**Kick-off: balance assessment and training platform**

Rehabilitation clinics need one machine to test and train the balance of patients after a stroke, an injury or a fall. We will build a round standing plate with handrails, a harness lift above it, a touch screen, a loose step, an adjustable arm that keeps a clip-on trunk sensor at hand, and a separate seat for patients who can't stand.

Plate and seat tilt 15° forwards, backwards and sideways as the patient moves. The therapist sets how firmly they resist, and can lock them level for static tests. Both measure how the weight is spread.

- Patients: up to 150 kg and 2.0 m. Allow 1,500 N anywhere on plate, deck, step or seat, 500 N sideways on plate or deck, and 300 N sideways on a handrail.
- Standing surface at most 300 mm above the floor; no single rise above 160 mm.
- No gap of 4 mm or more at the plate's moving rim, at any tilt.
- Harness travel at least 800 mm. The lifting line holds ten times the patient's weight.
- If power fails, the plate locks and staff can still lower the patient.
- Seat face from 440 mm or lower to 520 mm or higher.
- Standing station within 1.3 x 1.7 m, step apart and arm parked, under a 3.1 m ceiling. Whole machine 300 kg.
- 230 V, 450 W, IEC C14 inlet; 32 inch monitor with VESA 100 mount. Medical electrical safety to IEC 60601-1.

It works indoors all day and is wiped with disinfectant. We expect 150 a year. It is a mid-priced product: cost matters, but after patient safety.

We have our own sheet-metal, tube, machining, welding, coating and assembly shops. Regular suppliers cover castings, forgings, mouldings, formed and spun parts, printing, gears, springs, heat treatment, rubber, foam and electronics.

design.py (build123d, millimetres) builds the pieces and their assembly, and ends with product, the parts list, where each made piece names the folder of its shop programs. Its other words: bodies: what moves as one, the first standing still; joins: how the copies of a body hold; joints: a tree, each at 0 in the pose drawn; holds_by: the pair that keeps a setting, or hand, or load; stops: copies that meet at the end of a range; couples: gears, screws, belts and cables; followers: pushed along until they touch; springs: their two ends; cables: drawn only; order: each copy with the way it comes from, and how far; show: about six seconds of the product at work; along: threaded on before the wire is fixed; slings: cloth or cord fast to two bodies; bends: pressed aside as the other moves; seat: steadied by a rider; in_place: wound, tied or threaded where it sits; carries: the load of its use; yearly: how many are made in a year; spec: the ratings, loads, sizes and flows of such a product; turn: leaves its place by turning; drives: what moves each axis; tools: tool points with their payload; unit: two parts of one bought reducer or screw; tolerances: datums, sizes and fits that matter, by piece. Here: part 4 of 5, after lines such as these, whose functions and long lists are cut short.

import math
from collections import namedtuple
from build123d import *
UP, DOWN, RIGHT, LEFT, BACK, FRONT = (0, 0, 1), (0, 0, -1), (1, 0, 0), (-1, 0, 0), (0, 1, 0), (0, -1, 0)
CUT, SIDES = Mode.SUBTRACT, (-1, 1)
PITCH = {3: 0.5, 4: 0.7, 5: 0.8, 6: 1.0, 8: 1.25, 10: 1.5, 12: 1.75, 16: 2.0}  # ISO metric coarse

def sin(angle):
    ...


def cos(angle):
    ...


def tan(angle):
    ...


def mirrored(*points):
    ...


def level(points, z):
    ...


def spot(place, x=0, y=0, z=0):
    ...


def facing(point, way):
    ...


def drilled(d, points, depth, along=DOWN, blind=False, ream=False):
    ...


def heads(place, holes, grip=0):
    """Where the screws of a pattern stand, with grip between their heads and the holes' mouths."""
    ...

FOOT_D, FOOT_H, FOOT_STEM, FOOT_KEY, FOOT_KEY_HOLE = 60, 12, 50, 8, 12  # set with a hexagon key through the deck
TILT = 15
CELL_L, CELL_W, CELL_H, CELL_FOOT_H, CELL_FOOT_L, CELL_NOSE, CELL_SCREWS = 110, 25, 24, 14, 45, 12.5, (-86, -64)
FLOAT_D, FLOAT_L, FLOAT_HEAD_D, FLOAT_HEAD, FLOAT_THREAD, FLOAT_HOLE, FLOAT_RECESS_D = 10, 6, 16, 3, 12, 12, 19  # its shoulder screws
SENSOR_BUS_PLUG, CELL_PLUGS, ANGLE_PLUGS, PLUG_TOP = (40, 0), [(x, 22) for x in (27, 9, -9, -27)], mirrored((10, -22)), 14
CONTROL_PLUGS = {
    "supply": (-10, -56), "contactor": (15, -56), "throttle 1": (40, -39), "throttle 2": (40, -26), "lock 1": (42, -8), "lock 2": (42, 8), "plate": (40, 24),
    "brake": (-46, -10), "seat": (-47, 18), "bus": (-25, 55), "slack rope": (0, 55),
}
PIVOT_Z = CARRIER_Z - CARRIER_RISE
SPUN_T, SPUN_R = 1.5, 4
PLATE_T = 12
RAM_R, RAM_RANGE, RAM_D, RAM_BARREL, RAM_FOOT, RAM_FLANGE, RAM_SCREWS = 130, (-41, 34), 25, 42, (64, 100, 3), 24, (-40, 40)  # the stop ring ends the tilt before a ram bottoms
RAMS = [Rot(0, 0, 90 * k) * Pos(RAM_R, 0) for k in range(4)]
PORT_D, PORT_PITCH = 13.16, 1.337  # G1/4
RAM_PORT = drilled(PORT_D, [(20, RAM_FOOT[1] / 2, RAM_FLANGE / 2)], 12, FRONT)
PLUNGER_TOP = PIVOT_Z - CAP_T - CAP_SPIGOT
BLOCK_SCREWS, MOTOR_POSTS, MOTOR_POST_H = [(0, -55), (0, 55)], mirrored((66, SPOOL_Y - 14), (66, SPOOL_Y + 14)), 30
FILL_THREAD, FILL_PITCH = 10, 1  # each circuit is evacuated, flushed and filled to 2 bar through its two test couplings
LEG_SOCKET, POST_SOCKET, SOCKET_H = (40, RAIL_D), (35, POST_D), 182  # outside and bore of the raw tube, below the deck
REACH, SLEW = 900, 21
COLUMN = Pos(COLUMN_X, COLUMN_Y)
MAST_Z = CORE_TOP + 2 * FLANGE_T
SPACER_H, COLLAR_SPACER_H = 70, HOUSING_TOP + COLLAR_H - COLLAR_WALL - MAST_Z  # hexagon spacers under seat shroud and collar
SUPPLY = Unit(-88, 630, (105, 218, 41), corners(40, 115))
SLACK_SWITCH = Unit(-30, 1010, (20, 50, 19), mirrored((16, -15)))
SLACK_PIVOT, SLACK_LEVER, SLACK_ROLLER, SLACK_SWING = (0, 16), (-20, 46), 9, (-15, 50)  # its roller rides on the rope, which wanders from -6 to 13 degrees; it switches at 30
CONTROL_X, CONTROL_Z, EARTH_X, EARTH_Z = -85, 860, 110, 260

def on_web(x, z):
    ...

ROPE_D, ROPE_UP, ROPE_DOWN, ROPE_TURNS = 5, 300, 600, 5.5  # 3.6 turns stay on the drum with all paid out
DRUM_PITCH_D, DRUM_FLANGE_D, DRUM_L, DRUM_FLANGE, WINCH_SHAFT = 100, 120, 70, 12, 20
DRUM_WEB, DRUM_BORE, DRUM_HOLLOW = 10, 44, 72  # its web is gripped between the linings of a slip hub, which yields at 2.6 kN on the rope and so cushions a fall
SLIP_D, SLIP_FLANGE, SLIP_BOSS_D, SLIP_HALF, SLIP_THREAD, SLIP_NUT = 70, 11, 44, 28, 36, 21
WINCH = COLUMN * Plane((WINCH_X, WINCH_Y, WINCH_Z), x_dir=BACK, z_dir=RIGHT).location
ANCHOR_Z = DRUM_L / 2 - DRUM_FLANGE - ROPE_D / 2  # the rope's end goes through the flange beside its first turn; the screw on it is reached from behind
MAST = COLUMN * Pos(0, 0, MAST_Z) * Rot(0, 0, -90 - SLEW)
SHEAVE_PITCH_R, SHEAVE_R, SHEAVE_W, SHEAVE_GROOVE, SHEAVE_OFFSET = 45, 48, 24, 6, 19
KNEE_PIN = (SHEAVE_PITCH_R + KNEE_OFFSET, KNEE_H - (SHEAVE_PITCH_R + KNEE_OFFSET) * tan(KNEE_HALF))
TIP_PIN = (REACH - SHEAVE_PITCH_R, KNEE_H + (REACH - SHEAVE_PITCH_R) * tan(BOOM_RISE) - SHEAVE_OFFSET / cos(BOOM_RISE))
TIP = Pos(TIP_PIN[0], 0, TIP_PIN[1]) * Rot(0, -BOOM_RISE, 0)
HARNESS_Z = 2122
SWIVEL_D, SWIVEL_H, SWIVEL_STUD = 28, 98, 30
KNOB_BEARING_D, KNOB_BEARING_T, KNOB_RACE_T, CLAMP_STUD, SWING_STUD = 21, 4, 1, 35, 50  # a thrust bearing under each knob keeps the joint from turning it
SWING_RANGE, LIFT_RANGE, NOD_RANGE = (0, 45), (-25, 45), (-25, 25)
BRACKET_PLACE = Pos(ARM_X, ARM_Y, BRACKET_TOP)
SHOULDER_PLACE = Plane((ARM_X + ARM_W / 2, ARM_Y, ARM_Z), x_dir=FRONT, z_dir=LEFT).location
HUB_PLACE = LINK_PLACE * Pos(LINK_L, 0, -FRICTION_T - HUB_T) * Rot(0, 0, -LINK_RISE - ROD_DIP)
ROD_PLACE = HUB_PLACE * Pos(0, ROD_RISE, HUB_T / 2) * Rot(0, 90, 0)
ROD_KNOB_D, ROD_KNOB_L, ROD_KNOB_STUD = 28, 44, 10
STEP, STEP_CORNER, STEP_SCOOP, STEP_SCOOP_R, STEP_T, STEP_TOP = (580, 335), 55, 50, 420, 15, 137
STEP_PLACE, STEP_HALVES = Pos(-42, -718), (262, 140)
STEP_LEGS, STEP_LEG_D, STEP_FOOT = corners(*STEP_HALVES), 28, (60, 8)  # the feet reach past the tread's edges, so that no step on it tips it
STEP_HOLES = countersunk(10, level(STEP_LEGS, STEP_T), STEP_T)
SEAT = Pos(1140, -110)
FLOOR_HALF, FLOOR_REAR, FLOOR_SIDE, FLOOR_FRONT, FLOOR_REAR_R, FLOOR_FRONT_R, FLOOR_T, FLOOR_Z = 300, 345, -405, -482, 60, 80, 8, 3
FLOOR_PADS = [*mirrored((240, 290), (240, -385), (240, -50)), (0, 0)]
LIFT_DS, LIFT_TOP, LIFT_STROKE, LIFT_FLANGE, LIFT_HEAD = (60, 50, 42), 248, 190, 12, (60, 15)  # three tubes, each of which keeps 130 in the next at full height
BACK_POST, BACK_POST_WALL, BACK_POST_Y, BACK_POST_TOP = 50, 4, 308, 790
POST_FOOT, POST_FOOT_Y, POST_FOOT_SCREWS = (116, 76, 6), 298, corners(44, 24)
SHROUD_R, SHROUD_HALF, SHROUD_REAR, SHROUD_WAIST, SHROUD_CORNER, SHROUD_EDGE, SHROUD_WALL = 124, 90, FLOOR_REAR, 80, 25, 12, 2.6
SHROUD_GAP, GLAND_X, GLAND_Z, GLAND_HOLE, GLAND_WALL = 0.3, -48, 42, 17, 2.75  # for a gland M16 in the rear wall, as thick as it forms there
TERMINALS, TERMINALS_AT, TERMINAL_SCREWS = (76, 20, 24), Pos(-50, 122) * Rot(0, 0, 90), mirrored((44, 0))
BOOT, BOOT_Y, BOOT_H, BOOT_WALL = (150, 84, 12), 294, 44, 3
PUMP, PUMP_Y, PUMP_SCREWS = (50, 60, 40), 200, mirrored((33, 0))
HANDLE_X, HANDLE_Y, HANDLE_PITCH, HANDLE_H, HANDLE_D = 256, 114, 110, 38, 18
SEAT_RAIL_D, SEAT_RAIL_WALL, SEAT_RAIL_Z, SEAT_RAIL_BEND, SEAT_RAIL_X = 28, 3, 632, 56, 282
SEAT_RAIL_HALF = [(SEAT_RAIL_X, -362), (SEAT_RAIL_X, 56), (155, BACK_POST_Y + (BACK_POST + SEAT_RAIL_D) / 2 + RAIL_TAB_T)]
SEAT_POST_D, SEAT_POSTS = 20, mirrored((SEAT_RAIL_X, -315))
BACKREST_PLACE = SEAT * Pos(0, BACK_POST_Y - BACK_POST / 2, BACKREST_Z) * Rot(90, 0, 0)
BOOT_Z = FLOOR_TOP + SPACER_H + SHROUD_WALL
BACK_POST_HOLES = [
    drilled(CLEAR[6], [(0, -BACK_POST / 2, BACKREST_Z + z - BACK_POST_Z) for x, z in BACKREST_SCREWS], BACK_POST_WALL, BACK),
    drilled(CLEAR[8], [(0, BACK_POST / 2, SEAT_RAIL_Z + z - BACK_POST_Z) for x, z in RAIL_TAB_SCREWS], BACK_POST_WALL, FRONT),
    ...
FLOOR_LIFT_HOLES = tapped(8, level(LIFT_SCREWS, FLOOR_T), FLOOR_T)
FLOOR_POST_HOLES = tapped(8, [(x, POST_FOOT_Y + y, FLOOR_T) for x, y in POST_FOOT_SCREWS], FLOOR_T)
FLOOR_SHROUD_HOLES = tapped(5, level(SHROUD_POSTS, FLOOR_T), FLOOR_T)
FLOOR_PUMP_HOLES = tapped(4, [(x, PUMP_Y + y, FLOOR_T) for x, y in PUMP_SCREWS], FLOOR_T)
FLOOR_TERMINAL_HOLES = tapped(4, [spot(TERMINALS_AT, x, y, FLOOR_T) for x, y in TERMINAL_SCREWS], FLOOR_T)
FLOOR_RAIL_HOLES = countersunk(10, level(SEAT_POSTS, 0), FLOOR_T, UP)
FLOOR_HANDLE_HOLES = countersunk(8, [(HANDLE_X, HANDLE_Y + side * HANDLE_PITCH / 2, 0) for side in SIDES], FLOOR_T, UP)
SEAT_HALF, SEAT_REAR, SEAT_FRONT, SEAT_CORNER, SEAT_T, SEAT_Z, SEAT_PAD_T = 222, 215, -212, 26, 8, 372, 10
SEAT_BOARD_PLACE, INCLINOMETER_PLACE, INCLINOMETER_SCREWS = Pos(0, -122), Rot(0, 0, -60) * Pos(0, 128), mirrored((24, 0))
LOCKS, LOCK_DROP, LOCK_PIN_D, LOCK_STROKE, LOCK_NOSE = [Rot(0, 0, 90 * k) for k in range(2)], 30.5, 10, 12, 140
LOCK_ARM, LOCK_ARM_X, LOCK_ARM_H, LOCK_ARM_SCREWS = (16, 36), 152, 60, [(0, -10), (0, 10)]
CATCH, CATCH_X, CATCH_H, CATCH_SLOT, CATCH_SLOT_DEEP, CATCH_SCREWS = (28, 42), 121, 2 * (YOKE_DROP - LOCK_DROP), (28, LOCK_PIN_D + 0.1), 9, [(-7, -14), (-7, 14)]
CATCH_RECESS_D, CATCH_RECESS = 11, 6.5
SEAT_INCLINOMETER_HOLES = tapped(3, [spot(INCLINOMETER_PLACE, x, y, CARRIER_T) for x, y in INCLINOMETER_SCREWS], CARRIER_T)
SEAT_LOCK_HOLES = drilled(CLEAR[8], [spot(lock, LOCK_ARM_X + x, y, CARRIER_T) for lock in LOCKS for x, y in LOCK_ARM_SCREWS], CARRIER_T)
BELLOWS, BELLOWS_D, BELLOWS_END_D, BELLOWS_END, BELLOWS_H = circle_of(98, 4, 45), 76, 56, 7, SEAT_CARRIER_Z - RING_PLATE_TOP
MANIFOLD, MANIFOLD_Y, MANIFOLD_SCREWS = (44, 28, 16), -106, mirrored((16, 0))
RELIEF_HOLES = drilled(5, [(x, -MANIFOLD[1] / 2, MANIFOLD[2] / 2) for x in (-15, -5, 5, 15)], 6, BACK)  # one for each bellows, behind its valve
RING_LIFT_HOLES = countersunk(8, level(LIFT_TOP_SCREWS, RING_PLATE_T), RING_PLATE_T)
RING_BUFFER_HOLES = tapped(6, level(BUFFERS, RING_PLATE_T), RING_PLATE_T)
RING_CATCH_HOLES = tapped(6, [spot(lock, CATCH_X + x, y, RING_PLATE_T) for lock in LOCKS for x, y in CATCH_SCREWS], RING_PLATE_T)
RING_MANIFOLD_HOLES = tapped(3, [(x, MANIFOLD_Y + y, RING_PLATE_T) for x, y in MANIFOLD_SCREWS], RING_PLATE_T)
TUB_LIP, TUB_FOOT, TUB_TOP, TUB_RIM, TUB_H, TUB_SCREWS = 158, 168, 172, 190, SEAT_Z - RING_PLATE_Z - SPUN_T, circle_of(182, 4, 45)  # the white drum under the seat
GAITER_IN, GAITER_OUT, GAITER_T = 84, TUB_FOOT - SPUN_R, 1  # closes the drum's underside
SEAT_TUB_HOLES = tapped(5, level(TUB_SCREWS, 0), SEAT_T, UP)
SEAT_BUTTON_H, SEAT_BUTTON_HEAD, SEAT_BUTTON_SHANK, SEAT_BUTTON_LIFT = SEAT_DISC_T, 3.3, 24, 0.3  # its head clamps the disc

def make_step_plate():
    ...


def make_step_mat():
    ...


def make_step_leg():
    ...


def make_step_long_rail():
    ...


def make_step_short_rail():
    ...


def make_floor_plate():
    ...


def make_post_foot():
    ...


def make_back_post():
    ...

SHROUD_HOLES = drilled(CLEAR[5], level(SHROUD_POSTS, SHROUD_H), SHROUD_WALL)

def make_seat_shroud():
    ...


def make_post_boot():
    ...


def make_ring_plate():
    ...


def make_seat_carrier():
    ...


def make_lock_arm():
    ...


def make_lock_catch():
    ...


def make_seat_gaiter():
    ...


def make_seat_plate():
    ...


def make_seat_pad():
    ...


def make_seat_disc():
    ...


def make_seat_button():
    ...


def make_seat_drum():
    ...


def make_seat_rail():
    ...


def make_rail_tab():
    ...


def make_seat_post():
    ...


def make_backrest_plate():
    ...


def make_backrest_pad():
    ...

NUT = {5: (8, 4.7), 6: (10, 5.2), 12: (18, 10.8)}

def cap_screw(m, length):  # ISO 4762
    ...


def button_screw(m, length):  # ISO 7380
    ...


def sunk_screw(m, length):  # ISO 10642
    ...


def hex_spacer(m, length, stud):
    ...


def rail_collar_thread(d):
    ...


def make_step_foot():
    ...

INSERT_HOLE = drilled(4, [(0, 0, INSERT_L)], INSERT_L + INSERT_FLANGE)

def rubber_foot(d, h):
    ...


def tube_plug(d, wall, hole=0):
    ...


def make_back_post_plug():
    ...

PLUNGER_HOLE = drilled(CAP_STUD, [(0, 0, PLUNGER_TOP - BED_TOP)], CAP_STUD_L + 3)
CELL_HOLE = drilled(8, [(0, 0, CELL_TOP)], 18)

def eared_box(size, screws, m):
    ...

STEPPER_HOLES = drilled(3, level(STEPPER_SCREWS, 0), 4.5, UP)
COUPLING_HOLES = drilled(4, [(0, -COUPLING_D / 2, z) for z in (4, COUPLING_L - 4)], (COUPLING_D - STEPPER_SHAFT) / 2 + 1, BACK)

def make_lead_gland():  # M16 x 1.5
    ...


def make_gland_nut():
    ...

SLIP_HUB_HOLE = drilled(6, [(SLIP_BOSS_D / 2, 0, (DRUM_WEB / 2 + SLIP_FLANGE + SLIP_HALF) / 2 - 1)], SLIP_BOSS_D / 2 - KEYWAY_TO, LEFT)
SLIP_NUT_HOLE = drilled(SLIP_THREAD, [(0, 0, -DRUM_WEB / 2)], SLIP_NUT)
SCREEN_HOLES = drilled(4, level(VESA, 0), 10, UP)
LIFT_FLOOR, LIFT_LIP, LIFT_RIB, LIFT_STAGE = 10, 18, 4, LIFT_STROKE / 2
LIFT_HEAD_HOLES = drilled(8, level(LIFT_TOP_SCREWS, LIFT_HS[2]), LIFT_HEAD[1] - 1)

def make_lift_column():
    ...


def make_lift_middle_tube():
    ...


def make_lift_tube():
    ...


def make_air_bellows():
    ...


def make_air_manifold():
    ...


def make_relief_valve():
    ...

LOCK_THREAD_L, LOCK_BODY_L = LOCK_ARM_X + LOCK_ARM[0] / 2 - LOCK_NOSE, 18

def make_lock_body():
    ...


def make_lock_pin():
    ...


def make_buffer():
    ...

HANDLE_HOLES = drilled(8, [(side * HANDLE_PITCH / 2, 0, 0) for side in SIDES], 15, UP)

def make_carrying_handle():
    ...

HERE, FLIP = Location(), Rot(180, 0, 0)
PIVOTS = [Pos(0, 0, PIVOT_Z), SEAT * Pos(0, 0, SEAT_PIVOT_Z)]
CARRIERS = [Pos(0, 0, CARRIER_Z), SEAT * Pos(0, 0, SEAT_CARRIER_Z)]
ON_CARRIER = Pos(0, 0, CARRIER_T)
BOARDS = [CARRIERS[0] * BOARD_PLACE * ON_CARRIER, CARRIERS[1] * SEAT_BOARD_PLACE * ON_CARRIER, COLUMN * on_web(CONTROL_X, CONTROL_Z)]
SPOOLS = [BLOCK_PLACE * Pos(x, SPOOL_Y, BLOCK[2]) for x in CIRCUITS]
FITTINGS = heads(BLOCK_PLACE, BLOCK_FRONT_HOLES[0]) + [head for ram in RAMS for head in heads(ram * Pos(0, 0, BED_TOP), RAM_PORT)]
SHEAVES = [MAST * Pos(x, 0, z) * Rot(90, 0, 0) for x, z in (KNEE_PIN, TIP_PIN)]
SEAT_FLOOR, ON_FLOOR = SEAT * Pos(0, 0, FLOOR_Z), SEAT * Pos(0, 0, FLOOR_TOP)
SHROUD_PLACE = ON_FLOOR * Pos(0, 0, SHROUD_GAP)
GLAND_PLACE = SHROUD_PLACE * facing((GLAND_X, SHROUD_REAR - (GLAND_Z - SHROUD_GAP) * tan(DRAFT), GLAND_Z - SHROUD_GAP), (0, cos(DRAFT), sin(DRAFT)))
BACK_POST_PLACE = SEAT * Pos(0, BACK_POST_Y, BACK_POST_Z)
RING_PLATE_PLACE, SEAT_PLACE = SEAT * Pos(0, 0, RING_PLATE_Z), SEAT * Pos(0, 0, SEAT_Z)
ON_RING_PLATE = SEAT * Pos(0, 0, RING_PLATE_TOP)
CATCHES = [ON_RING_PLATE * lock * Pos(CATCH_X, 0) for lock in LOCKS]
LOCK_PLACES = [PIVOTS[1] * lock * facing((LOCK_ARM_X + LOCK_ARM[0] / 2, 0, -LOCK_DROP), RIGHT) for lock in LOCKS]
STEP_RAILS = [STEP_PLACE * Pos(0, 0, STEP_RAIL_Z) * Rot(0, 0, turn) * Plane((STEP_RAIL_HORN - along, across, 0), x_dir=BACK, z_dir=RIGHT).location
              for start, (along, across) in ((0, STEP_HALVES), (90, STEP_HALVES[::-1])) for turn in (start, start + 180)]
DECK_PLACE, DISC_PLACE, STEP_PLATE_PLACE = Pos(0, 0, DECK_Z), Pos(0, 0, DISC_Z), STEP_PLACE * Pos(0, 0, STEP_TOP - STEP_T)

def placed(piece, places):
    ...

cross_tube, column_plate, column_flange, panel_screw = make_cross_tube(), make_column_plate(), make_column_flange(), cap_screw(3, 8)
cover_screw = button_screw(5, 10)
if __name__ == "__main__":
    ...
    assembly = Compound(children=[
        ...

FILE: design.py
        STEP_PLATE_PLACE * make_step_plate(),  # Step plate-1
        STEP_PLACE * Pos(0, 0, STEP_TOP) * make_step_mat(),  # Step mat-1
        *placed(make_step_leg(), [STEP_PLACE * Pos(x, y, STEP_FOOT[1]) for x, y in STEP_LEGS]),  # Step leg
        *placed(sunk_screw(10, 30), heads(STEP_PLATE_PLACE, STEP_HOLES)),  # Step screw
        *placed(make_step_long_rail(), STEP_RAILS[:2]),  # Step long rail
        *placed(make_step_short_rail(), STEP_RAILS[2:]),  # Step short rail
        *placed(make_step_foot(), [STEP_PLACE * Pos(x, y) for x, y in STEP_LEGS]),  # Step foot

        SEAT_FLOOR * make_floor_plate(),  # Floor plate-1
        *placed(rubber_foot(40, FLOOR_Z), [SEAT_FLOOR * Pos(x, y) for x, y in FLOOR_PADS]),  # Floor pad
        ON_FLOOR * make_lift_column(),  # Lift column-1
        ON_FLOOR * make_lift_middle_tube(),  # Lift middle tube-1
        ON_FLOOR * make_lift_tube(),  # Lift tube-1
        *placed(cap_screw(8, 20), heads(SEAT_FLOOR, FLOOR_LIFT_HOLES, LIFT_FLANGE) + heads(SEAT_FLOOR, FLOOR_POST_HOLES, PLATE_T)),  # Floor screw
        ON_FLOOR * Pos(0, PUMP_Y) * eared_box(PUMP, PUMP_SCREWS, 4),  # Air pump-1
        *placed(cap_screw(4, 10), heads(SEAT_FLOOR, FLOOR_PUMP_HOLES, 3)),  # Pump screw
        ON_FLOOR * TERMINALS_AT * eared_box(TERMINALS, TERMINAL_SCREWS, 4),  # Seat terminal block-1
        *placed(cap_screw(4, 10), heads(SEAT_FLOOR, FLOOR_TERMINAL_HOLES, 3)),  # Terminal screw
        ON_FLOOR * Pos(0, POST_FOOT_Y) * make_post_foot(),  # Post foot-1
        BACK_POST_PLACE * make_back_post(),  # Back post-1
        SEAT * Pos(0, BACK_POST_Y, BACK_POST_TOP) * make_back_post_plug(),  # Back post plug-1
        *placed(hex_spacer(5, SPACER_H, 7), heads(SEAT_FLOOR, FLOOR_SHROUD_HOLES)),  # Cover spacer
        SHROUD_PLACE * make_seat_shroud(),  # Seat shroud-1
        GLAND_PLACE * Pos(0, 0, GLAND_WALL - SHROUD_WALL) * make_lead_gland(),  # Lead gland-1
        GLAND_PLACE * Pos(0, 0, -SHROUD_WALL) * FLIP * make_gland_nut(),  # Gland nut-1
        *placed(cover_screw, heads(SHROUD_PLACE, SHROUD_HOLES)),  # Shroud screw
        SEAT * Pos(0, BOOT_Y, BOOT_Z) * make_post_boot(),  # Post boot-1
        *placed(button_screw(4, 8), heads(BACK_POST_PLACE, BACK_POST_HOLES[2], BOOT_WALL)),  # Boot screw
        ON_FLOOR * Pos(HANDLE_X, HANDLE_Y) * Rot(0, 0, 90) * make_carrying_handle(),  # Carrying handle-1
        *placed(sunk_screw(8, 20), heads(SEAT_FLOOR, FLOOR_HANDLE_HOLES)),  # Handle screw
        *placed(sunk_screw(10, 25), heads(SEAT_FLOOR, FLOOR_RAIL_HOLES)),  # Seat post screw
        SEAT * Pos(0, 0, SEAT_RAIL_Z) * make_seat_rail(),  # Seat rail-1
        *placed(make_seat_post(), [ON_FLOOR * Pos(x, y) for x, y in SEAT_POSTS]),  # Seat post
        *placed(tube_plug(SEAT_RAIL_D, SEAT_RAIL_WALL), [SEAT * facing((x, y, SEAT_RAIL_Z), FRONT) for x, y in mirrored(SEAT_RAIL_HALF[0])]),  # Seat rail plug
        SEAT * Pos(0, BACK_POST_Y + BACK_POST / 2, SEAT_RAIL_Z) * Rot(-90, 0, 0) * make_rail_tab(),  # Rail tab-1
        *placed(button_screw(8, 12), [head * FLIP for head in heads(BACK_POST_PLACE, BACK_POST_HOLES[1], -BACK_POST_WALL)]),  # Seat rail screw
        BACKREST_PLACE * make_backrest_plate(),  # Backrest plate-1
        BACKREST_PLACE * make_backrest_pad(),  # Backrest pad-1
        *placed(button_screw(6, 10), [head * FLIP for head in heads(BACK_POST_PLACE, BACK_POST_HOLES[0], -BACK_POST_WALL)]),  # Backrest screw
        RING_PLATE_PLACE * make_ring_plate(),  # Ring plate-1
        *placed(sunk_screw(8, 25), heads(RING_PLATE_PLACE, RING_LIFT_HOLES)),  # Ring plate screw
        *placed(make_buffer(), heads(RING_PLATE_PLACE, RING_BUFFER_HOLES)),  # Buffer
        *placed(make_air_bellows(), [ON_RING_PLATE * Pos(x, y) for x, y in BELLOWS]),  # Air bellows
        ON_RING_PLATE * Pos(0, MANIFOLD_Y) * make_air_manifold(),  # Air manifold-1
        *placed(make_relief_valve(), heads(ON_RING_PLATE * Pos(0, MANIFOLD_Y), RELIEF_HOLES)),  # Relief valve
        *placed(cap_screw(3, 25), heads(RING_PLATE_PLACE, RING_MANIFOLD_HOLES, MANIFOLD[2])),  # Manifold screw
        *placed(make_lock_catch(), CATCHES),  # Lock catch
        *placed(cap_screw(6, 20), heads(RING_PLATE_PLACE, RING_CATCH_HOLES, CATCH_H - CATCH_RECESS)),  # Catch screw
        *placed(make_lock_arm(), [CARRIERS[1] * lock * Pos(LOCK_ARM_X, 0, -LOCK_ARM_H) for lock in LOCKS]),  # Lock arm
        *placed(cap_screw(8, 25), heads(CARRIERS[1], SEAT_LOCK_HOLES)),  # Lock arm screw
        *placed(make_lock_body(), LOCK_PLACES),  # Seat lock
        *placed(make_lock_pin(), LOCK_PLACES),  # Seat lock pin
        RING_PLATE_PLACE * Pos(0, 0, -GAITER_T) * make_seat_gaiter(),  # Seat gaiter-1
        CARRIERS[1] * make_seat_carrier(),  # Seat carrier-1
        CARRIERS[1] * INCLINOMETER_PLACE * ON_CARRIER * eared_box((38, 30, 16), INCLINOMETER_SCREWS, 3),  # Inclinometer-1
        *placed(panel_screw, heads(CARRIERS[1], SEAT_INCLINOMETER_HOLES, 3)),  # Panel screw
        SEAT_PLACE * make_seat_plate(),  # Seat plate-1
        SEAT_PLACE * Pos(0, 0, -TUB_H) * make_seat_drum(),  # Seat drum-1
        *placed(button_screw(5, 8), heads(SEAT_PLACE, SEAT_TUB_HOLES, SPUN_T)),  # Seat drum screw
        SEAT_PLACE * Pos(0, 0, SEAT_T) * make_seat_pad(),  # Seat pad-1
        SEAT_PLACE * Pos(0, 0, SEAT_T) * make_seat_disc(),  # Seat disc-1
        SEAT_PLACE * Pos(0, 0, SEAT_T + SEAT_BUTTON_LIFT) * make_seat_button(),  # Seat button-1
        SEAT_PLACE * Pos(0, 0, SEAT_T + SEAT_BUTTON_LIFT + SEAT_BUTTON_H) * sunk_screw(5, 20),  # Seat button screw-1
    ])


# ======== The product

STEEL, ALUMINIUM, SHEET_ALUMINIUM, SPUN_ALUMINIUM = "mild steel S235", "aluminium 6061-T6", "aluminium 5052-H32", "aluminium 3003-H14"
TUBE_STEEL, CASE_STEEL, RUBBER = "structural steel S355", "case-hardening steel 16MnCr5", "rubber EPDM"
WHITE, BLACK, GREY, ORANGE = "#f4f4f6 paint", "#2e2b2e paint", "#605d60 plastic", "#ee7a32 paint"
WHITE_PLASTIC, BLACK_PLASTIC, BLACK_RUBBER = "#f4f4f6 plastic", "#302d30 plastic", "black rubber"


def made(material, finish, *names):
    return {name: {"folder": name.lower().replace(" ", "_"), "material": material, "finish": finish} for name in names}


def standard(size, *names, **more):
    return {name: {"bought": size, **more} for name in names}


def bought(name, material, finish, grams, *threads):
    return {"bought": name, "material": material, "finish": finish, "grams": grams, "threads": [thread for some in threads for thread in some]}


def female(holes, pitch=None):
    return [{"male": False, "d": holes.d, "pitch": pitch or PITCH[holes.d], "from": point, "to": tuple(Vector(point) + Vector(holes.along) * holes.depth)} for point in holes.points]


def male(d, start, end, pitch=None):
    return [{"male": True, "d": d, "pitch": pitch or PITCH[d], "from": (0, 0, start), "to": (0, 0, end)}]


def each(name, first, last=None):
    """Copies 1 to first, or first to last."""
    return [f"{name}-{k}" for k in (range(first, last + 1) if last else range(1, first + 1))]


def one(*names):
    return [f"{name}-1" for name in names]


def put(copies, way=UP, travel=60, **more):
    return {"put": [copies] if isinstance(copies, str) else copies, "from": tuple(way), "travel": travel, **more}


def group(name, first, *steps):
    return {"group": name, "steps": [{"put": [first] if isinstance(first, str) else first}, *steps]}


def way_of(place, local=UP):
    return tuple(Vector(spot(place, *local)) - place.position)


def paired(firsts, seconds, how):
    return [[a, b, how] for a, b in zip(firsts, seconds)]


def onto(copies, base, how):
    return [[copy, base, how] for copy in copies]


def hinge(name, on, moves, at, axis, limits=None, **more):
    return {"name": name, "type": "hinge", "on": on, "moves": moves, "at": tuple(at), "axis": tuple(axis), **({"range": limits} if limits else {}), **more}


def cable(d, finish, *route):
    """A lead through corner points, rounded at each corner. A body's name holds for the points after it."""
    body, points = "frame", []
    for item in route:
        if isinstance(item, str):
            body = item
        else:
            points.append((body, Vector(item)))
    legs = [b - a for (_, a), (_, b) in zip(points, points[1:])]
    through = [(*points[0], legs[0])]
    for (body, point), before, after in zip(points[1:], legs, legs[1:]):
        back = min(max(4 * d * tan(before.get_angle(after) / 2), d), 0.48 * before.length, 0.48 * after.length)
        through += [(body, point - before.normalized() * back, before), (body, point + after.normalized() * back, after)]
    through.append((*points[-1], legs[-1]))
    return {"d": d, "finish": finish, "through": [[body, tuple(point), tuple(way.normalized())] for body, point, way in through]}


def within(place, *points):
    return [spot(place, *point) for point in points]


def rope():
    """Bare blackened 7 x 19 steel rope of 17 kN, 11 times the rated load: from its anchor round the drum, up the mast, over both sheaves and down to the swivel."""
    r, slope = DRUM_PITCH_D / 2, math.degrees(math.atan2(TIP_PIN[1] - KNEE_PIN[1], TIP_PIN[0] - KNEE_PIN[0]))
    wraps = [(WINCH * Rot(0, 0, -45 * k) * Pos(r, 0, ANCHOR_Z - ROPE_D * k / 8), FRONT) for k in range(round(8 * ROPE_TURNS) + 1)]
    laps = [(KNEE_PIN, a) for a in (-90, -45 - slope / 2, -slope)] + [(TIP_PIN, a) for a in (-slope, 45 - slope / 2, 90)]
    sheaves = [(MAST * Pos(x, 0, z) * Rot(0, a, 0) * Pos(0, 0, SHEAVE_PITCH_R), RIGHT) for (x, z), a in laps]
    through = [["frame", spot(place), way_of(place, way)] for place, way in wraps + sheaves]
    return {"d": ROPE_D, "finish": "blackened steel", "through": [*through, ["harness", (0, 0, HARNESS_Z + SWIVEL_H), DOWN]]}


def hose(ram, port, *between):  # DN4, 250 bar, bend radius 25
    return cable(8, BLACK_RUBBER, *within(FITTINGS[4 + ram], (0, 0, 24), (0, 0, 58)), *between, *within(FITTINGS[port], (0, 0, 76), (0, 0, 24)))


def air_hose(k, *between):  # polyurethane, 4 x 2, 12 bar
    """From the manifold to the foot of a bellows, along the ring plate."""
    x, y = BELLOWS[k]
    end = Vector(x, y) + (Vector(between[-1]) - Vector(x, y)).normalized() * BELLOWS_END_D / 2
    return cable(4, "blue plastic", "seat lift", *within(ON_RING_PLATE, *level([*between, (end.X, end.Y)], 3)))


def at_plug(name, out):
    """From a plug of the control board straight out, in the column's coordinates."""
    return within(on_web(CONTROL_X, CONTROL_Z), *[(*CONTROL_PLUGS[name], z) for z in (PLUG_TOP, out)])


def into_plug(board, plug):
    return within(BOARDS[board], (*plug, PLUG_TOP + 7), (*plug, PLUG_TOP))


def to_base(d, lane, plug, *onward):
    """From the control board down the column, through its foot, forward between spur and rail and over their tie."""
    x, y = 9 * lane - 18, 9 * lane - 10
    return cable(d, BLACK_PLASTIC, *within(
        COLUMN, *at_plug(plug, 38 + 9 * lane), (-146, y + 10, CONTROL_Z + CONTROL_PLUGS[plug][1] - 30),
        (-146, y + 10, 170), (x, 0, 140), (x, 0, 45), (x, -122, 45), (x, -160, 100),
    ), *onward)


def cell_lead(body, cell, board, plug, *between):
    return cable(3, BLACK_PLASTIC, body, *within(cell, (CELL_NOSE - CELL_L, 0, 8), (CELL_NOSE - CELL_L - 10, 0, 8)), *between, *into_plug(board, CELL_PLUGS[plug]))

def pivot_steps(n):
    """Builds the universal joint of the plate (0) or the seat (1) round its carrier."""
    name, k = ("plate", "seat")[n], 4 * n
    ways = [RIGHT, LEFT, BACK, FRONT]

    def journal_steps(i):
        steps = [put(each("Thrust washer", k + i + 1, k + i + 2), DOWN if i else UP)]
        steps += [put(f"Journal-{k + j + 1}", ways[j], 45) for j in (i, i + 1)]
        steps += [put(each("Journal set screw", k + i + 1, k + i + 2), DOWN if i else UP, 40)]
        if n == 0:
            steps += [put(f"Angle magnet-{i // 2 + 1}", ways[i], 10), put(f"Angle sensor-{i // 2 + 1}", ways[i], 10), put(each("Angle sensor screw", i + 1, i + 2), ways[i], 15)]
        return steps

    yokes = [group(f"{name} yoke {i + 1}", f"Yoke-{2 * n + i + 1}", *[put(f"Needle bearing-{k + j + 1}", ways[j], 25) for j in (2 * i, 2 * i + 1)]) for i in (0, 1)]
    cells = each("Load cell", *((1, 4), (5, 7))[n])
    carrier_steps = [put(each("Strike pad", 4), DOWN, 20)] if n == 0 else [
        put("Inclinometer-1"), put(each("Panel screw", 7, 8)), put(each("Lock arm", 2), DOWN, 20), put(each("Lock arm screw", 4)),
    ]
    return [
        *yokes,
        group(
            f"{name} pivot", f"@{name} yoke 1", put(f"Cross block-{n + 1}"), *journal_steps(0), put(("Carrier-1", "Seat carrier-1")[n]),
            put(f"@{name} yoke 2", UP, 80), *journal_steps(2), put(each("Yoke screw", 8 * n + 5, 8 * n + 8)), *carrier_steps,
            put(cells), put(each("Cell screw", *((1, 8), (9, 14))[n])), put(each("Overload screw", *((1, 4), (5, 7))[n]), DOWN, 20),
            put(each("Board spacer", k + 1, k + 4)), put(f"Sensor board-{n + 1}"), put(each("Board screw", k + 1, k + 4)),
        ),
    ]


def sheave_group(n):
    across = Vector(way_of(SHEAVES[n - 1]))
    return group(f"sheave {n}", f"Sheave-{n}", *[put([f"Sheave bearing {ring} ring-{k}" for ring in ("outer", "inner")], across * side, 20) for k, side in ((2 * n - 1, 1), (2 * n, -1))])


def sheave_steps(n, way):
    across = way_of(SHEAVES[n - 1])
    back = tuple(-Vector(across))
    return [
        put(f"@sheave {n}", way, 130), put(f"Sheave bush-{2 * n - 1}", across, 45), put(f"Sheave bush-{2 * n}", back, 45),
        put(f"Sheave pin-{n}", across, 100), put(f"Sheave clip-{n}", way_of(SHEAVES[n - 1], LEFT), 25),
    ]


def collar_step(name, end):
    out = Vector(end * sin(SLEW), end * cos(SLEW)) * 120
    return {"put": [name], "path": [(0, 0, 25), tuple(out)]}


RAM = "hydraulic ram 25 x 75 stroke, 160 bar, with low-friction PTFE seal and guide bands, flange mount, G1/4 port"
VALVE_MOTOR = "NEMA 17 stepper motor 24 V 1.2 A 0.45 N m with absolute encoder"
GEARMOTOR = "worm-geared DC motor 24 V 200 W, 500:1, output 100 N m at 6 rpm, with spring-applied brake, encoder and limit switches"
LIFT = "three-section lifting column actuator with lead screw and DC motor 24 V 60 W, 2000 N, 300 N m, 190 stroke, self-locking, non-rotating, with cable way, Hall encoder and limit switches"
MONITOR, SLING, OUTBOARD = "32 inch medical touch screen monitor 24 V 45 W with USB hub, VESA 100", "sewn sling 10 kN with steel bolt plate and screw-gate karabiner", "flange bearing unit KFL004"
ROLLER_SWITCH = "limit switch 24 V 1 A with light sprung roller lever, 0.2 N, 70 degrees of travel"
KNOB_BEARING, INDEX_PLUNGER = "needle thrust bearing AXK 0821 with two races, 8 x 21 x 4", "spring index plunger M16 x 1.5 with rest position, hardened pin 10, stroke 12"
TRUNK_UNIT = "wireless two-axis trunk inclinometer, 30 degrees, with coin cell, in a plastic case with a steel belt clip"
UNLOCKED = {"roll lock": LOCK_STROKE, "pitch lock": LOCK_STROKE}
WINCH_RATIO, ROPE_DROP = math.pi * DRUM_PITCH_D / 360, (0, 0, MAST_Z + TIP_PIN[1])
BOOM_WAY, MAST_SIDE, ROD_WAY = way_of(MAST * TIP, RIGHT), way_of(MAST, BACK), way_of(ROD_PLACE)
TILT_RANGE, SUPPLY_ENDS = (-TILT, TILT), [SUPPLY.z + end * SUPPLY.size[1] / 2 for end in SIDES]

product = {
    "name": "Balance assessment and training platform with harness lift and seated unit",
    "yearly": 150,
    "pieces": {
        **made(TUBE_STEEL, BLACK, "Right rail", "Left rail", "Cross tube", "Spur", "Rear tube", "Tie tube", "Pedestal"),
        **made(TUBE_STEEL, WHITE, "Handrail", "Rail bow", "Rail post", "Mast"),
        **made(STEEL, BLACK, "Bed plate", "Pedestal plate", "Valve tray", "Foot lug", "Spreader plate"),
        **made(STEEL, BLACK, "Deck post", "Stop post", "Leg socket", "Post socket", "Stop ring", "Column plate", "Column core", "Winch cheek", "Harness bar", "Arm pad"),
        **made(STEEL, BLACK, "Floor plate", "Seat rail", "Seat post", "Rail tab", "Backrest plate", "Motor plate"),
        **made(STEEL, WHITE, "Column flange", "Screen arm", "Screen plate", "Post foot", "Back post"),
        **made("steel DC01", WHITE, "Front housing", "Rear housing"),
        **made("steel C45", "blackened steel", "Yoke", "Cross block", "Ram cap", "Rope drum", "Lock arm"),
        **made("alloy steel 42CrMo4", "blackened steel", "Sheave pin"),  # bar bought quenched and tempered
        **made("alloy steel 42CrMo4", "blackened steel", "Lock catch"),
        **made(CASE_STEEL, "steel", "Journal", "Strike pad"),
        **made("stainless steel 303", "stainless steel", "Throttle spool", "Head rod"),
        **made("spring steel", "blackened steel", "Centring spring"),
        **made(ALUMINIUM, "aluminium", "Carrier", "Seat carrier", "Ring plate", "Valve block", "Sheave bush", "Step leg", "Step long rail", "Step short rail", "Seat button"),
        **made(ALUMINIUM, BLACK, "Disc", "Seat plate", "Sheave", "Head hub", "Rod marker", "Rod grip"),
        **made(ALUMINIUM, WHITE, "Arm bracket", "Arm shoulder", "Arm link"),
        **made(SHEET_ALUMINIUM, BLACK, "Deck", "Step plate"),
        **made(SHEET_ALUMINIUM, WHITE, "Surround ring"),
        **made(SHEET_ALUMINIUM, "aluminium", "Ledge plate"),
        **made(SPUN_ALUMINIUM, BLACK, "Disc apron"),
        **made(SPUN_ALUMINIUM, ORANGE, "Well"),
        **made(SPUN_ALUMINIUM, WHITE, "Seat drum"),
        **made("ABS", WHITE_PLASTIC, "Base skirt", "Hatch cover", "Seat shroud"),
        **made("ABS", BLACK_PLASTIC, "Bar cover", "Front collar", "Rear collar"),
        **made(RUBBER, GREY, "Tread"),  # non-slip sheet; its fine grain is left out
        **made("fabric", WHITE_PLASTIC, "Seat gaiter"),  # a two-way stretch knit
        **made("ABS", "#4a474b plastic", "Seat disc"),
        **made("PA12", BLACK_PLASTIC, "Tip cap", "Sensor dock"),
        **made("PA12", WHITE_PLASTIC, "Boom head", "Post boot"),
        **made("cork", "#6b5b4d plastic", "Friction washer"),
        **made(RUBBER, BLACK_RUBBER, "Deck mat", "Step mat", "Seat pad", "Stop pad"),
        **made("foam", "#3d3a3e plastic", "Backrest pad"),  # integral-skin polyurethane
        **made("FR4", "green", "Sensor board", "Control board"),
        **standard("ISO4762 M3x6", "Stepper screw"),
        **standard("ISO4762 M3x8", "Panel screw"),
        **standard("ISO4762 M3x12", "Angle sensor screw", "Board screw"),
        **standard("ISO4762 M3x25", "Manifold screw"),
        **standard("ISO4762 M4x8", "Unit screw"),
        **standard("ISO4762 M4x10", "Motor plate screw", "Screen screw", "Pump screw", "Terminal screw"),
        **standard("ISO4762 M5x16", "Earth stud"),
        **standard("ISO4762 M6x16", "Rail collar screw", finish="blackened steel"),
        **standard("ISO4762 M6x20 with thread lock", "Catch screw"),
        **standard("ISO4762 M6x25", "Arm bracket screw"),
        **standard("ISO4762 M6x55", "Valve block screw"),
        **standard("ISO4762 M8x12 with thread lock", "Winch screw"),
        **standard("ISO4762 M8x16 with thread lock", "Outboard screw"),
        **standard("ISO4762 M8x20 with thread lock", "Floor screw"),
        **standard("ISO4762 M8x25 with thread lock", "Yoke screw", "Cell screw", "Lock arm screw"),
        **standard("ISO4762 M8x35 with thread lock", "Ram screw"),
        **standard("ISO4762 M8x80 with thread lock", "Gearmotor screw"),
        **standard("ISO4762 M12x30 with thread lock", "Column screw"),
        **standard("ISO7380 M4x6", "Housing screw"),
        **standard("ISO7380 M4x8", "Boot screw"),
        **standard("ISO7380 M4x10 with nylon patch lock", "Hatch screw"),
        **standard("ISO7380 M5x8 with thread lock", "Seat drum screw"),
        **standard("ISO7380 M5x8 with nylon patch lock", "Bar cover screw", finish="blackened steel"),
        **standard("ISO7380 M5x10 with thread lock", "Apron screw"),
        **standard("ISO7380 M5x10 with nylon patch lock", "Skirt screw", "Shroud screw", "Collar screw"),
        **standard("ISO7380 M6x10 with thread lock", "Backrest screw"),
        **standard("ISO7380 M6x20", "Sling screw"),
        **standard("ISO7380 M6x20 with nylon patch lock", "Ledge screw"),
        **standard("ISO7380 M8x12 with thread lock", "Seat rail screw"),
        **standard("ISO10642 M4x12 with thread lock", "Ring screw"),
        **standard("ISO10642 M5x20 with nylon patch lock", "Seat button screw"),
        **standard("ISO10642 M8x20 with thread lock", "Handle screw"),
        **standard("ISO10642 M8x25 with thread lock", "Stop ring screw", "Deck screw", "Ring plate screw", finish="blackened steel"),
        **standard("ISO10642 M10x25 with thread lock", "Seat post screw"),
        **standard("ISO10642 M10x30 with thread lock", "Step screw"),
        **standard("ISO4026 M4x6 with thread lock", "Spool set screw"),
        **standard("ISO4026 M5x6 with thread lock", "Rod set screw"),
        **standard("ISO4026 M6x8 with thread lock", "Rope clamp screw", "Drum set screw"),
        **standard("ISO4026 M6x10 with thread lock", "Journal set screw"),
        **standard("ISO4026 M8x12 with thread lock", "Overload screw"),
        **standard("TAPPING 4.2x13", "Boom head screw"),
        **standard("TAPPING 4.2x9.5", "Dock screw"),
        **standard("STUD M5x12", "Housing stud"),
        **standard("ISO7040 M6", "Sling nut"),
        **standard("ISO7040 M12", "Swivel nut"),
        **standard("DIN6799 12", "Sheave clip"),
        **standard("BEARING 6003", "Sheave bearing outer ring", "Sheave bearing inner ring"),  # sealed, with C3 play for the press fit
        **standard("ORING 7x1.5", "Spool seal", material="rubber NBR"),
        **standard("MAGNET 6x3", "Dock magnet"),
        **standard("GLAND M16", "Lead gland"),
        **standard("FOOT 40x3", "Floor pad"),
        "Levelling foot": bought("levelling foot M16 x 50, pad 60, with hexagon socket and nylon patch lock", "steel", "blackened steel", 200, male(16, FOOT_H, FOOT_H + FOOT_STEM)),
        "Step foot": bought("rigid machine foot 60 x 8 with M10 x 16 stud and bonded rubber sole", "steel", "zinc steel", 130, male(10, STEP_FOOT[1], STEP_FOOT[1] + 16)),
        "Leg collar": bought("slit clamp collar 40 x 62 x 15 for an M6 screw", "steel", "blackened steel", 190, female(rail_collar_thread(LEG_SOCKET[0]))),
        "Post collar": bought("slit clamp collar 35 x 57 x 15 for an M6 screw", "steel", "blackened steel", 170, female(rail_collar_thread(POST_SOCKET[0]))),
        "Disc screw": bought("low-head shoulder screw 10 x 6, M8 x 12, with thread lock", "steel", "blackened steel", 13, male(8, -FLOAT_L, -FLOAT_L - FLOAT_THREAD)),
        "Cell washer": bought("rubber washer 10 x 24 x 2, 90 Shore A", "rubber NBR", BLACK_RUBBER, 1),
        "Earth nut": bought("nut M5 with captive toothed washer", "steel", "zinc steel", 1.3, female(drilled(5, [(0, 0, 0)], NUT[5][1], UP))),  # its teeth cut through the paint
        "Gland nut": bought("gland lock nut M16 x 1.5", "PA6", "light grey plastic", 2, female(drilled(16, [(0, 0, 0)], 5, UP), 1.5)),
        "Hatch insert": bought("knurled, flanged press-in insert M4 for plastics, for a hole of 6", "brass", "brass", 1.5, female(INSERT_HOLE)),
        "Stop pin": bought("hardened dowel pin ISO 8734 A 6 m6 x 24", "bearing steel 100Cr6", "steel", 5),
        "Angle magnet": bought("diametral encoder magnet 6 x 2.5 in an aluminium hub 12 x 6", "aluminium", "aluminium", 2),
        "Fill coupling": bought("hydraulic test coupling M10 x 1 with face seal, check valve and cap, 400 bar", "steel", "zinc steel", 60, male(FILL_THREAD, 0, -8, FILL_PITCH)),
        "Fuse block": bought("fuse block 32 V with three blade fuses of 5 A", "PA6", BLACK_PLASTIC, 50),
        "Seat terminal block": bought("terminal block, 12 ways, 24 V 10 A", "PA6", "light grey plastic", 40),
        "Foot grommet": bought("open bush for a hole of 70, bore 62", "TPE", BLACK_PLASTIC, 14),
        "Needle bearing": bought("drawn-cup needle bearing HK2016.2RS, 20 x 26 x 16", "bearing steel 100Cr6", "steel", 16),
        "Thrust washer": bought("PTFE-lined bronze thrust washer 20 x 32 x 1.5", "phosphor bronze", "bronze", 6),
        "Angle sensor": bought("absolute magnetic angle encoder, 14 bit, 5 V, its analogue output programmed to span 40 degrees", "PA6", BLACK_PLASTIC, 15),
        "Ram barrel": bought(RAM, "steel", "blackened steel", 1400, female(RAM_PORT, PORT_PITCH)),
        "Ram plunger": bought(RAM, "steel", "chrome", 440, female(PLUNGER_HOLE)),
        "Load cell": bought("beam load cell 200 kg, 2 mV/V, 1000 ohm", "steel", "stainless steel", 300, female(CELL_HOLE)),
        "Board spacer": bought("nylon spacer 3.2 x 6 x 5", "PA6", WHITE_PLASTIC, 0.2),
        "Hose fitting": bought("swaged hose end G1/4 for DN4 hydraulic hose, with bonded seal", "steel", "zinc steel", 35, male(PORT_D, 0, -10, PORT_PITCH)),
        "Lock valve": bought("2/2 solenoid cartridge valve, normally closed, blocking both ways, 24 V 12 W, 210 bar, M16 x 1.5", "steel", "blackened steel", 280, male(16, 0, -11, 1.5)),
        "Shuttle valve": bought("inverse shuttle cartridge valve with soft seats, 210 bar, M16 x 1.5", "steel", "zinc steel", 60, male(16, 0, -11, 1.5)),
        "Accumulator": bought("diaphragm accumulator 0.04 l, 100 bar, precharged to 1 bar, G1/4", "steel", BLACK, 350, male(PORT_D, 0, -10, PORT_PITCH)),
        "Spool coupling": bought("Oldham coupling 16 x 20, bores 5, 0.7 N m, for M4 set screws", "aluminium", "aluminium", 8, female(COUPLING_HOLES)),
        "Motor spacer": bought("hexagon spacer M4 x 30, male and female", "steel", "zinc steel", 8, male(4, 0, -6), female(drilled(4, [(0, 0, MOTOR_POST_H)], 8))),
        "Cover spacer": bought("hexagon spacer M5 x 70, male and female", "steel", "zinc steel", 29, male(5, 0, -7), female(drilled(5, [(0, 0, SPACER_H)], 10))),
        "Collar spacer": bought("hexagon spacer M5 x 95, male and female", "steel", "zinc steel", 39, male(5, 0, -7), female(drilled(5, [(0, 0, COLLAR_SPACER_H)], 10))),
        "Stepper": bought(VALVE_MOTOR, "steel", "blackened steel", 440, female(STEPPER_HOLES)),
        "Stepper shaft": bought(VALVE_MOTOR, "steel", "steel", 8),
        "Rail grip": bought("foam grip tube 30 x 37, cut to length", "foam", "#38353a plastic", 70),
        "Power supply": bought("medical power supply, enclosed, 230 V to 24 V 450 W", "aluminium", "aluminium", 1190),
        "Computer": bought("fanless box computer 24 V 25 W with RS-485, wall mount", "aluminium", "dark grey paint", 900),
        "Motor drive": bought("two-channel DC motor driver 24 V 15 A with encoder, limit and hold-to-run inputs, RS-485", "aluminium", "blue paint", 280),
        "Contactor": bought("safety contactor 24 V DC 20 A with coil suppressor", "PA6", "light grey plastic", 260),
        "Battery module": bought("NiMH battery module 24 V 2.2 Ah, 10 A, with 24 V charger, fuse and thermal cut-out", "ABS V0", "light grey plastic", 850),
        "Lowering switch": bought("spring-return changeover switch 22 mm, four poles, 24 V 10 A", "PA6", "#c0281e plastic", 70, male(22, 0, -18, 1.5)),
        "Handset": bought("hand control 24 V with four hold-to-run buttons, emergency stop button and holding magnet", "ABS", "light grey plastic", 220),
        "Slack rope switch": bought(ROLLER_SWITCH, "PA6", "yellow plastic", 40),
        "Slack rope lever": bought(ROLLER_SWITCH, "steel", "zinc steel", 16),
        "Stop button": bought("emergency stop button 22 mm, 24 V 5 A, latching, 2 NC", "PA6", "#c0281e plastic", 45, male(22, 0, -18, 1.5)),
        "Stop button nut": bought("ring nut M22 x 1.5", "PA6", BLACK_PLASTIC, 3, female(drilled(22, [(0, 0, 0)], 8, UP), 1.5)),
        "Mains inlet": bought("IEC C14 inlet 250 V 4 A with switch, two 5 x 20 fuses and filter", "PA6", BLACK_PLASTIC, 90),
        "Seat socket": bought("locking panel socket M16, 12 poles, 24 V 3 A", "brass", "chrome", 30),
        "Seat plug": bought("locking cable plug connector M16, 12 poles, 24 V 3 A", "brass", "chrome", 45),
        "Handset socket": bought("locking panel socket M16, 8 poles, 24 V 3 A", "brass", "chrome", 30),
        "Handset plug": bought("locking cable plug connector M16, 8 poles, 24 V 3 A", "brass", "chrome", 45),
        "Winch gearmotor": bought(GEARMOTOR, "aluminium", "grey paint", 5800),
        "Winch shaft": bought(GEARMOTOR, "steel", "steel", 410),
        "Drum key": bought("parallel key DIN 6885 A 6 x 6 x 50", "steel", "steel", 14),
        "Slip hub": bought("friction torque limiter hub 70, 14 to 200 N m, bore 20 with keyway", "steel", "blackened steel", 520, male(SLIP_THREAD, -DRUM_WEB / 2, -SLIP_HALF, 1.5), female(SLIP_HUB_HOLE)),
        "Slip hub nut": bought("torque limiter's locking nut M36 x 1.5 with disc springs and lined thrust plate, set to 130 N m", "steel", "blackened steel", 380, female(SLIP_NUT_HOLE, 1.5)),
        "Outboard bearing housing": bought(OUTBOARD, "zinc", "zinc", 130),
        "Outboard bearing ring": bought(OUTBOARD, "steel", "steel", 45),
        "Screen arm grommet": bought("tube grommet 32 x 2.5 with 14 hole", "TPE", BLACK_PLASTIC, 9),
        "Screen": bought(MONITOR, "ABS", BLACK_PLASTIC, 5200, female(SCREEN_HOLES)),
        "Radio receiver": bought("Bluetooth USB receiver 5 V for the trunk sensor", "ABS", BLACK_PLASTIC, 2),
        "Screen glass": bought(MONITOR, "glass", "#d9d6dc plastic", 1400),
        "Rope swivel": bought("swaged rope terminal with ball-bearing swivel, 17 kN, M12 stud", "stainless steel 304", WHITE, 300, male(12, 0, -SWIVEL_STUD)),
        "Sling": bought(SLING, "webbing", BLACK_PLASTIC, 12),
        "Karabiner": bought(SLING, "aluminium", BLACK, 60),
        "Swing knob": bought("lobed clamp knob 40 with M8 x 50 stud", "steel", "light grey plastic", 44, male(8, 0, -SWING_STUD)),
        "Clamp knob": bought("lobed clamp knob 40 with M8 x 35 stud", "steel", "light grey plastic", 38, male(8, 0, -CLAMP_STUD)),
        "Knob bearing": bought(KNOB_BEARING, "bearing steel 100Cr6", "steel", 4),
        "Knob bearing race": bought(KNOB_BEARING, "bearing steel 100Cr6", "steel", 2),
        "Rod knob": bought("cylindrical clamp knob 28 x 44 with M6 x 10 stud", "steel", BLACK_PLASTIC, 30, male(6, 0, -ROD_KNOB_STUD)),
        "Trunk sensor": bought(TRUNK_UNIT, "ABS", BLACK_PLASTIC, 14),
        "Trunk sensor clip": bought(TRUNK_UNIT, "steel", "blackened steel", 7),
        "Lift column": bought(LIFT, "steel", BLACK, 3000),
        "Lift middle tube": bought(LIFT, "steel", BLACK, 750),
        "Lift tube": bought(LIFT, "steel", BLACK, 1200, female(LIFT_HEAD_HOLES)),
        "Air pump": bought("diaphragm air pump 24 V 8 W, 2.5 bar, with pressure sensor; it vents its hose when it stops", "PA6", BLACK_PLASTIC, 220),
        "Air manifold": bought("manifold of four normally closed miniature solenoid air valves on one plug, 24 V 4 W, 10 bar, with an M5 port on each outlet", "aluminium", "aluminium", 70, female(RELIEF_HOLES)),
        "Relief valve": bought("miniature air relief valve M5, set to 9 bar", "brass", "brass", 3, male(5, 0, -5)),
        "Seat lock": bought(INDEX_PLUNGER, "steel", "blackened steel", 40, male(16, 0, -LOCK_THREAD_L, 1.5)),
        "Seat lock pin": bought(INDEX_PLUNGER, "steel", BLACK_PLASTIC, 45),
        "Back post plug": bought("ribbed tube plug 50 x 50 x 4", "TPE", BLACK_PLASTIC, 14),
        "Seat rail plug": bought("ribbed tube plug 28 x 3", "TPE", BLACK_PLASTIC, 5),
        "Carrying handle": bought("bow handle 110 centres, M8", "aluminium", WHITE, 110, female(HANDLE_HOLES)),
        "Buffer": bought("stop buffer 20 x 23, steel with a 3 mm polyurethane face, M6 stud", "steel", "blackened steel", 50, male(6, 0, -8)),
        "Air bellows": bought("three-fold fabric-reinforced rubber air spring bellows, 80 at its widest, 28 to 85 high, 12 bar, M8 stud", "rubber NR", BLACK_RUBBER, 120, male(8, 0, -10)),
        "Inclinometer": bought("two-axis inclinometer 5 V, 0.1 degree, analogue outputs", "PA6", BLACK_PLASTIC, 30),
    },
    "bodies": {
        "frame": one("Right rail"),
        "cross": [*one("Cross block"), *each("Journal", 4), *each("Journal set screw", 4), *each("Thrust washer", 4), *each("Angle magnet", 2)],
        "plate": [
            *one("Carrier", "Sensor board", "Disc", "Disc apron", "Tread"), "Yoke-2", "Angle sensor-2", *each("Needle bearing", 3, 4), *each("Yoke screw", 5, 8),
            *each("Angle sensor screw", 3, 4), *each("Strike pad", 4), *each("Load cell", 4), *each("Cell screw", 8), *each("Overload screw", 4),
            *each("Board spacer", 4), *each("Board screw", 4), *each("Cell washer", 4), *each("Disc screw", 4), *each("Apron screw", 6),
        ],
        **{f"ram {n}": [f"Ram plunger-{n}", f"Ram cap-{n}", f"Centring spring-{n}"] for n in (1, 2, 3, 4)},
        **{f"spool {n}": [f"Stepper shaft-{n}", f"Throttle spool-{n}", f"Spool coupling-{n}", *each("Spool set screw", 2 * n - 1, 2 * n), *each("Spool seal", 2 * n - 1, 2 * n)] for n in (1, 2)},
        "drum": one("Winch shaft", "Drum key", "Slip hub", "Slip hub nut", "Rope drum", "Drum set screw", "Rope clamp screw", "Outboard bearing ring"),
        **{f"sheave {n}": [f"Sheave-{n}", *each("Sheave bearing outer ring", 2 * n - 1, 2 * n)] for n in (1, 2)},
        "harness": [
            *one("Harness bar", "Rope swivel", "Spreader plate", "Swivel nut", "Bar cover"), *each("Bar cover screw", 2),
            *[copy for name in ("Sling", "Karabiner", "Sling screw", "Sling nut") for copy in each(name, 4)],
        ],
        "slack lever": one("Slack rope lever"),
        "shoulder": [*one("Arm shoulder", "Swing knob", "Clamp knob"), *each("Knob bearing", 2), *each("Friction washer", 2), *each("Stop pin", 4)],
        "link": ["Arm link-1", *each("Knob bearing race", 2, 3)],
        "head": [
            *one("Head hub", "Head rod", "Rod grip", "Rod knob", "Sensor dock", "Dock screw", "Dock magnet", "Trunk sensor", "Trunk sensor clip"),
            "Friction washer-3", "Clamp knob-2", "Knob bearing-3", *each("Rod marker", 2), *each("Rod set screw", 3), *each("Stop pin", 5, 6),
        ],
        "lift middle": one("Lift middle tube"),
        "seat lift": [
            *one("Lift tube", "Ring plate", "Air manifold", "Seat gaiter"), "Yoke-3", *each("Ring plate screw", 4), *each("Buffer", 8), *each("Air bellows", 4),
            *each("Manifold screw", 2), *each("Relief valve", 4), *each("Lock catch", 2), *each("Catch screw", 4), *each("Needle bearing", 5, 6), *each("Yoke screw", 9, 12),
        ],
        "seat cross": ["Cross block-2", *each("Journal", 5, 8), *each("Journal set screw", 5, 8), *each("Thrust washer", 5, 8)],
        "seat": [
            *one("Seat carrier", "Inclinometer", "Seat plate", "Seat drum", "Seat pad", "Seat disc", "Seat button", "Seat button screw"), "Yoke-4", "Sensor board-2",
            *each("Lock arm", 2), *each("Lock arm screw", 4), *each("Seat lock", 2), *each("Cell washer", 5, 7),
            *each("Needle bearing", 7, 8), *each("Yoke screw", 13, 16), *each("Load cell", 5, 7), *each("Cell screw", 9, 14), *each("Overload screw", 5, 7),
            *each("Board spacer", 5, 8), *each("Board screw", 5, 8), *each("Disc screw", 5, 7), *each("Panel screw", 7, 8), *each("Seat drum screw", 4),
        ],
        **{f"lock pin {n}": [f"Seat lock pin-{n}"] for n in (1, 2)},
    },
    "joins": [
        # MIG fillets throughout; TIG on the handrails
        *onto(each("Cross tube", 4), "Right rail-1", "weld"), *onto([*each("Cross tube", 4), "Rear tube-1"], "Left rail-1", "weld"),
        *onto(one("Rear tube", "Tie tube", "Column plate") + ["Cross tube-2"], "Spur-1", "weld"), *onto(one("Tie tube", "Column plate"), "Right rail-1", "weld"),
        *onto([*each("Cross tube", 3, 4), "Pedestal-1", *each("Stop post", 4)], "Bed plate-1", "weld"), ["Pedestal plate-1", "Pedestal-1", "weld"],
        *onto(["Cross tube-2", "Rear tube-1"], "Valve tray-1", "weld"),
        *[[copy, ("Left rail-1", "Right rail-1")[k % 2], "weld"] for k, copy in enumerate(each("Foot lug", 6) + each("Deck post", 6) + each("Leg socket", 2) + each("Post socket", 2))],
        *paired(each("Deck post", 7, 9), [*each("Cross tube", 2), "Rear tube-1"], "weld"),
        *onto(["Column flange-1", "Column plate-2", "Arm pad-1"], "Column core-1", "weld"),
        *onto(one("Mast", "Screen arm"), "Column flange-2", "weld"), ["Screen plate-1", "Screen arm-1", "weld"],
        *onto(each("Handrail", 2), "Rail bow-1", "weld"), *paired(each("Rail post", 2), each("Handrail", 2), "weld"),
        ["Back post-1", "Post foot-1", "weld"], *onto([*each("Seat post", 2), "Rail tab-1"], "Seat rail-1", "weld"),
        *[[f"Needle bearing-{k + 1}", f"Yoke-{k // 2 + 1}", "press"] for k in range(8)],
        *[[f"Step {size} rail-{n}", f"Step leg-{leg}", "weld"] for size, n, legs in (("long", 1, (2, 4)), ("long", 2, (1, 3)), ("short", 1, (1, 2)), ("short", 2, (3, 4))) for leg in legs],
        *paired(each("Leg collar", 2) + each("Post collar", 2), each("Leg socket", 2) + each("Post socket", 2), "clamp"),
        *paired(each("Leg socket", 2) + each("Post socket", 2), each("Handrail", 2) + each("Rail post", 2), "clamp"),
        *paired(each("Angle magnet", 2), ["Journal-1", "Journal-3"], "glue"), *onto(each("Strike pad", 4), "Carrier-1", "press"),
        *[[f"Sheave bearing outer ring-{k + 1}", f"Sheave-{k // 2 + 1}", "press"] for k in range(4)],
        *onto(each("Stop pin", 4), "Arm shoulder-1", "press"), *onto(each("Stop pin", 5, 6), "Head hub-1", "press"),  # m6 in H7, a tap fit
        *paired(each("Housing stud", 2), one("Front housing", "Rear housing"), "press"),  # self-clinching
        *onto(each("Hatch insert", 4), "Base skirt-1", "press"),
        ["Outboard bearing ring-1", "Winch shaft-1", "press"],  # a slip fit that the ring's own two set screws lock
        *paired(one("Tread", "Stop pad", "Tip cap", "Step mat"), one("Disc", "Stop ring", "Boom head", "Step plate"), "glue"),
        ["Deck mat-1", "Deck-1", "glue"],  # all over, with a peelable flooring adhesive, once the feet are set
        ["Seat pad-1", "Seat plate-1", "glue"], ["Backrest pad-1", "Backrest plate-1", "glue"],
        *[["Seat gaiter-1", copy, "glue"] for copy in one("Ring plate", "Seat drum")],  # along its inner and its outer edge, which the laser seals
        *paired(each("Rail grip", 2), each("Handrail", 2), "glue"),
        *onto(each("Floor pad", 7), "Floor plate-1", "glue"),
        *onto(each("Seat rail plug", 2), "Seat rail-1", "press"), ["Back post plug-1", "Back post-1", "press"],
        *paired([*each("Screen arm grommet", 2), "Foot grommet-1"], ["Screen arm-1", "Column plate-2", "Column flange-1"], "press"),
        *paired(each("Karabiner", 4), each("Sling", 4), "linked"),
        ["Dock magnet-1", "Sensor dock-1", "glue"], ["Trunk sensor clip-1", "Dock magnet-1", "magnet"], ["Handset-1", "Rear housing-1", "magnet"],
        *paired(one("Seat plug", "Handset plug"), one("Seat socket", "Handset socket"), "press"),  # plugged in, and held by their locking rings
        ["Radio receiver-1", "Screen-1", "press"],  # plugged in, and held by the port's springs
    ],
    "joints": [
        hinge("plate pitch", "frame", "cross", (0, 0, PIVOT_Z), RIGHT, TILT_RANGE),
        hinge("plate roll", "cross", "plate", (0, 0, PIVOT_Z), BACK, TILT_RANGE),
        *[{"name": f"ram {k + 1}", "type": "slide", "on": "frame", "moves": f"ram {k + 1}", "at": spot(ram, z=PLUNGER_TOP), "axis": UP, "range": RAM_RANGE} for k, ram in enumerate(RAMS)],
        *[hinge(name, "frame", f"spool {k + 1}", spot(SPOOLS[k]), UP, (0, 90)) for k, name in enumerate(("roll throttle", "pitch throttle"))],
        hinge("winch", "frame", "drum", spot(WINCH), LEFT, (-ROPE_UP / WINCH_RATIO, ROPE_DOWN / WINCH_RATIO)),
        {"name": "rope", "type": "cord", "on": "frame", "moves": "harness", "at": ROPE_DROP, "axis": DOWN, "range": (-ROPE_UP, ROPE_DOWN)},
        *[hinge(name, "frame", f"sheave {k + 1}", spot(SHEAVES[k]), MAST_SIDE) for k, name in enumerate(("knee sheave", "tip sheave"))],
        hinge("slack rope", "frame", "slack lever", spot(COLUMN * on_web(*SLACK_SWITCH[:2]), *SLACK_PIVOT), BACK, SLACK_SWING, holds_by="load"),  # its own spring holds it on the rope
        hinge("arm swing", "frame", "shoulder", spot(BRACKET_PLACE), UP, SWING_RANGE, holds_by=["Friction washer-1", "Arm bracket-1"]),
        hinge("arm lift", "shoulder", "link", spot(SHOULDER_PLACE), RIGHT, LIFT_RANGE, holds_by=["Friction washer-2", "Arm link-1"]),
        hinge("head tilt", "link", "head", spot(HUB_PLACE), RIGHT, NOD_RANGE, holds_by=["Friction washer-3", "Arm link-1"]),
        {"name": "seat height", "type": "slide", "on": "frame", "moves": "seat lift", "at": spot(SEAT, z=LIFT_TOP), "axis": UP, "range": (0, LIFT_STROKE)},
        {"name": "lift stage", "type": "slide", "on": "frame", "moves": "lift middle", "at": spot(SEAT, z=LIFT_TOP), "axis": UP, "range": (0, LIFT_STAGE)},
        hinge("seat pitch", "seat lift", "seat cross", spot(PIVOTS[1]), RIGHT, TILT_RANGE, after=UNLOCKED, holds_by=["Seat lock pin-2", "Lock catch-2"]),
        hinge("seat roll", "seat cross", "seat", spot(PIVOTS[1]), BACK, TILT_RANGE, after=UNLOCKED, holds_by=["Seat lock pin-1", "Lock catch-1"]),
        *[{"name": name, "type": "slide", "on": "seat", "moves": f"lock pin {k + 1}", "at": spot(place), "axis": way_of(place), "range": (0, LOCK_STROKE), "holds_by": [f"Seat lock pin-{k + 1}", f"Seat lock-{k + 1}"]}
          for k, (name, place) in enumerate(zip(UNLOCKED, LOCK_PLACES))],
    ],
    "stops": [
        *[{"joint": joint, "at": end, "between": ["Carrier-1", "Stop pad-1"]} for joint in ("plate pitch", "plate roll") for end in TILT_RANGE],
        *[{"joint": joint, "at": end, "between": ["Seat carrier-1", f"Buffer-{n}"]} for joint, buffers in (("seat pitch", (3, 7)), ("seat roll", (5, 1))) for end, n in zip(TILT_RANGE, buffers)],
        *[{"joint": joint, "at": end, "between": [f"Stop pin-{2 * k + 1}", track]}
          for k, (joint, ends, track) in enumerate((("arm swing", SWING_RANGE, "Arm bracket-1"), ("arm lift", LIFT_RANGE, "Arm link-1"), ("head tilt", NOD_RANGE, "Arm link-1"))) for end in ends],
    ],
    "couples": [
        {"follows": "rope", "drive": "winch", "ratio": WINCH_RATIO, "drum": "Rope drum-1"},
        {"follows": "lift stage", "drive": "seat height", "ratio": LIFT_STAGE / LIFT_STROKE, "between": ["Lift middle tube-1", "Lift tube-1"], "unit": True},
    ],
    "followers": [{"joint": f"ram {n}", "between": [f"Ram cap-{n}", f"Strike pad-{n}"], "toward": 1} for n in (1, 2, 3, 4)],
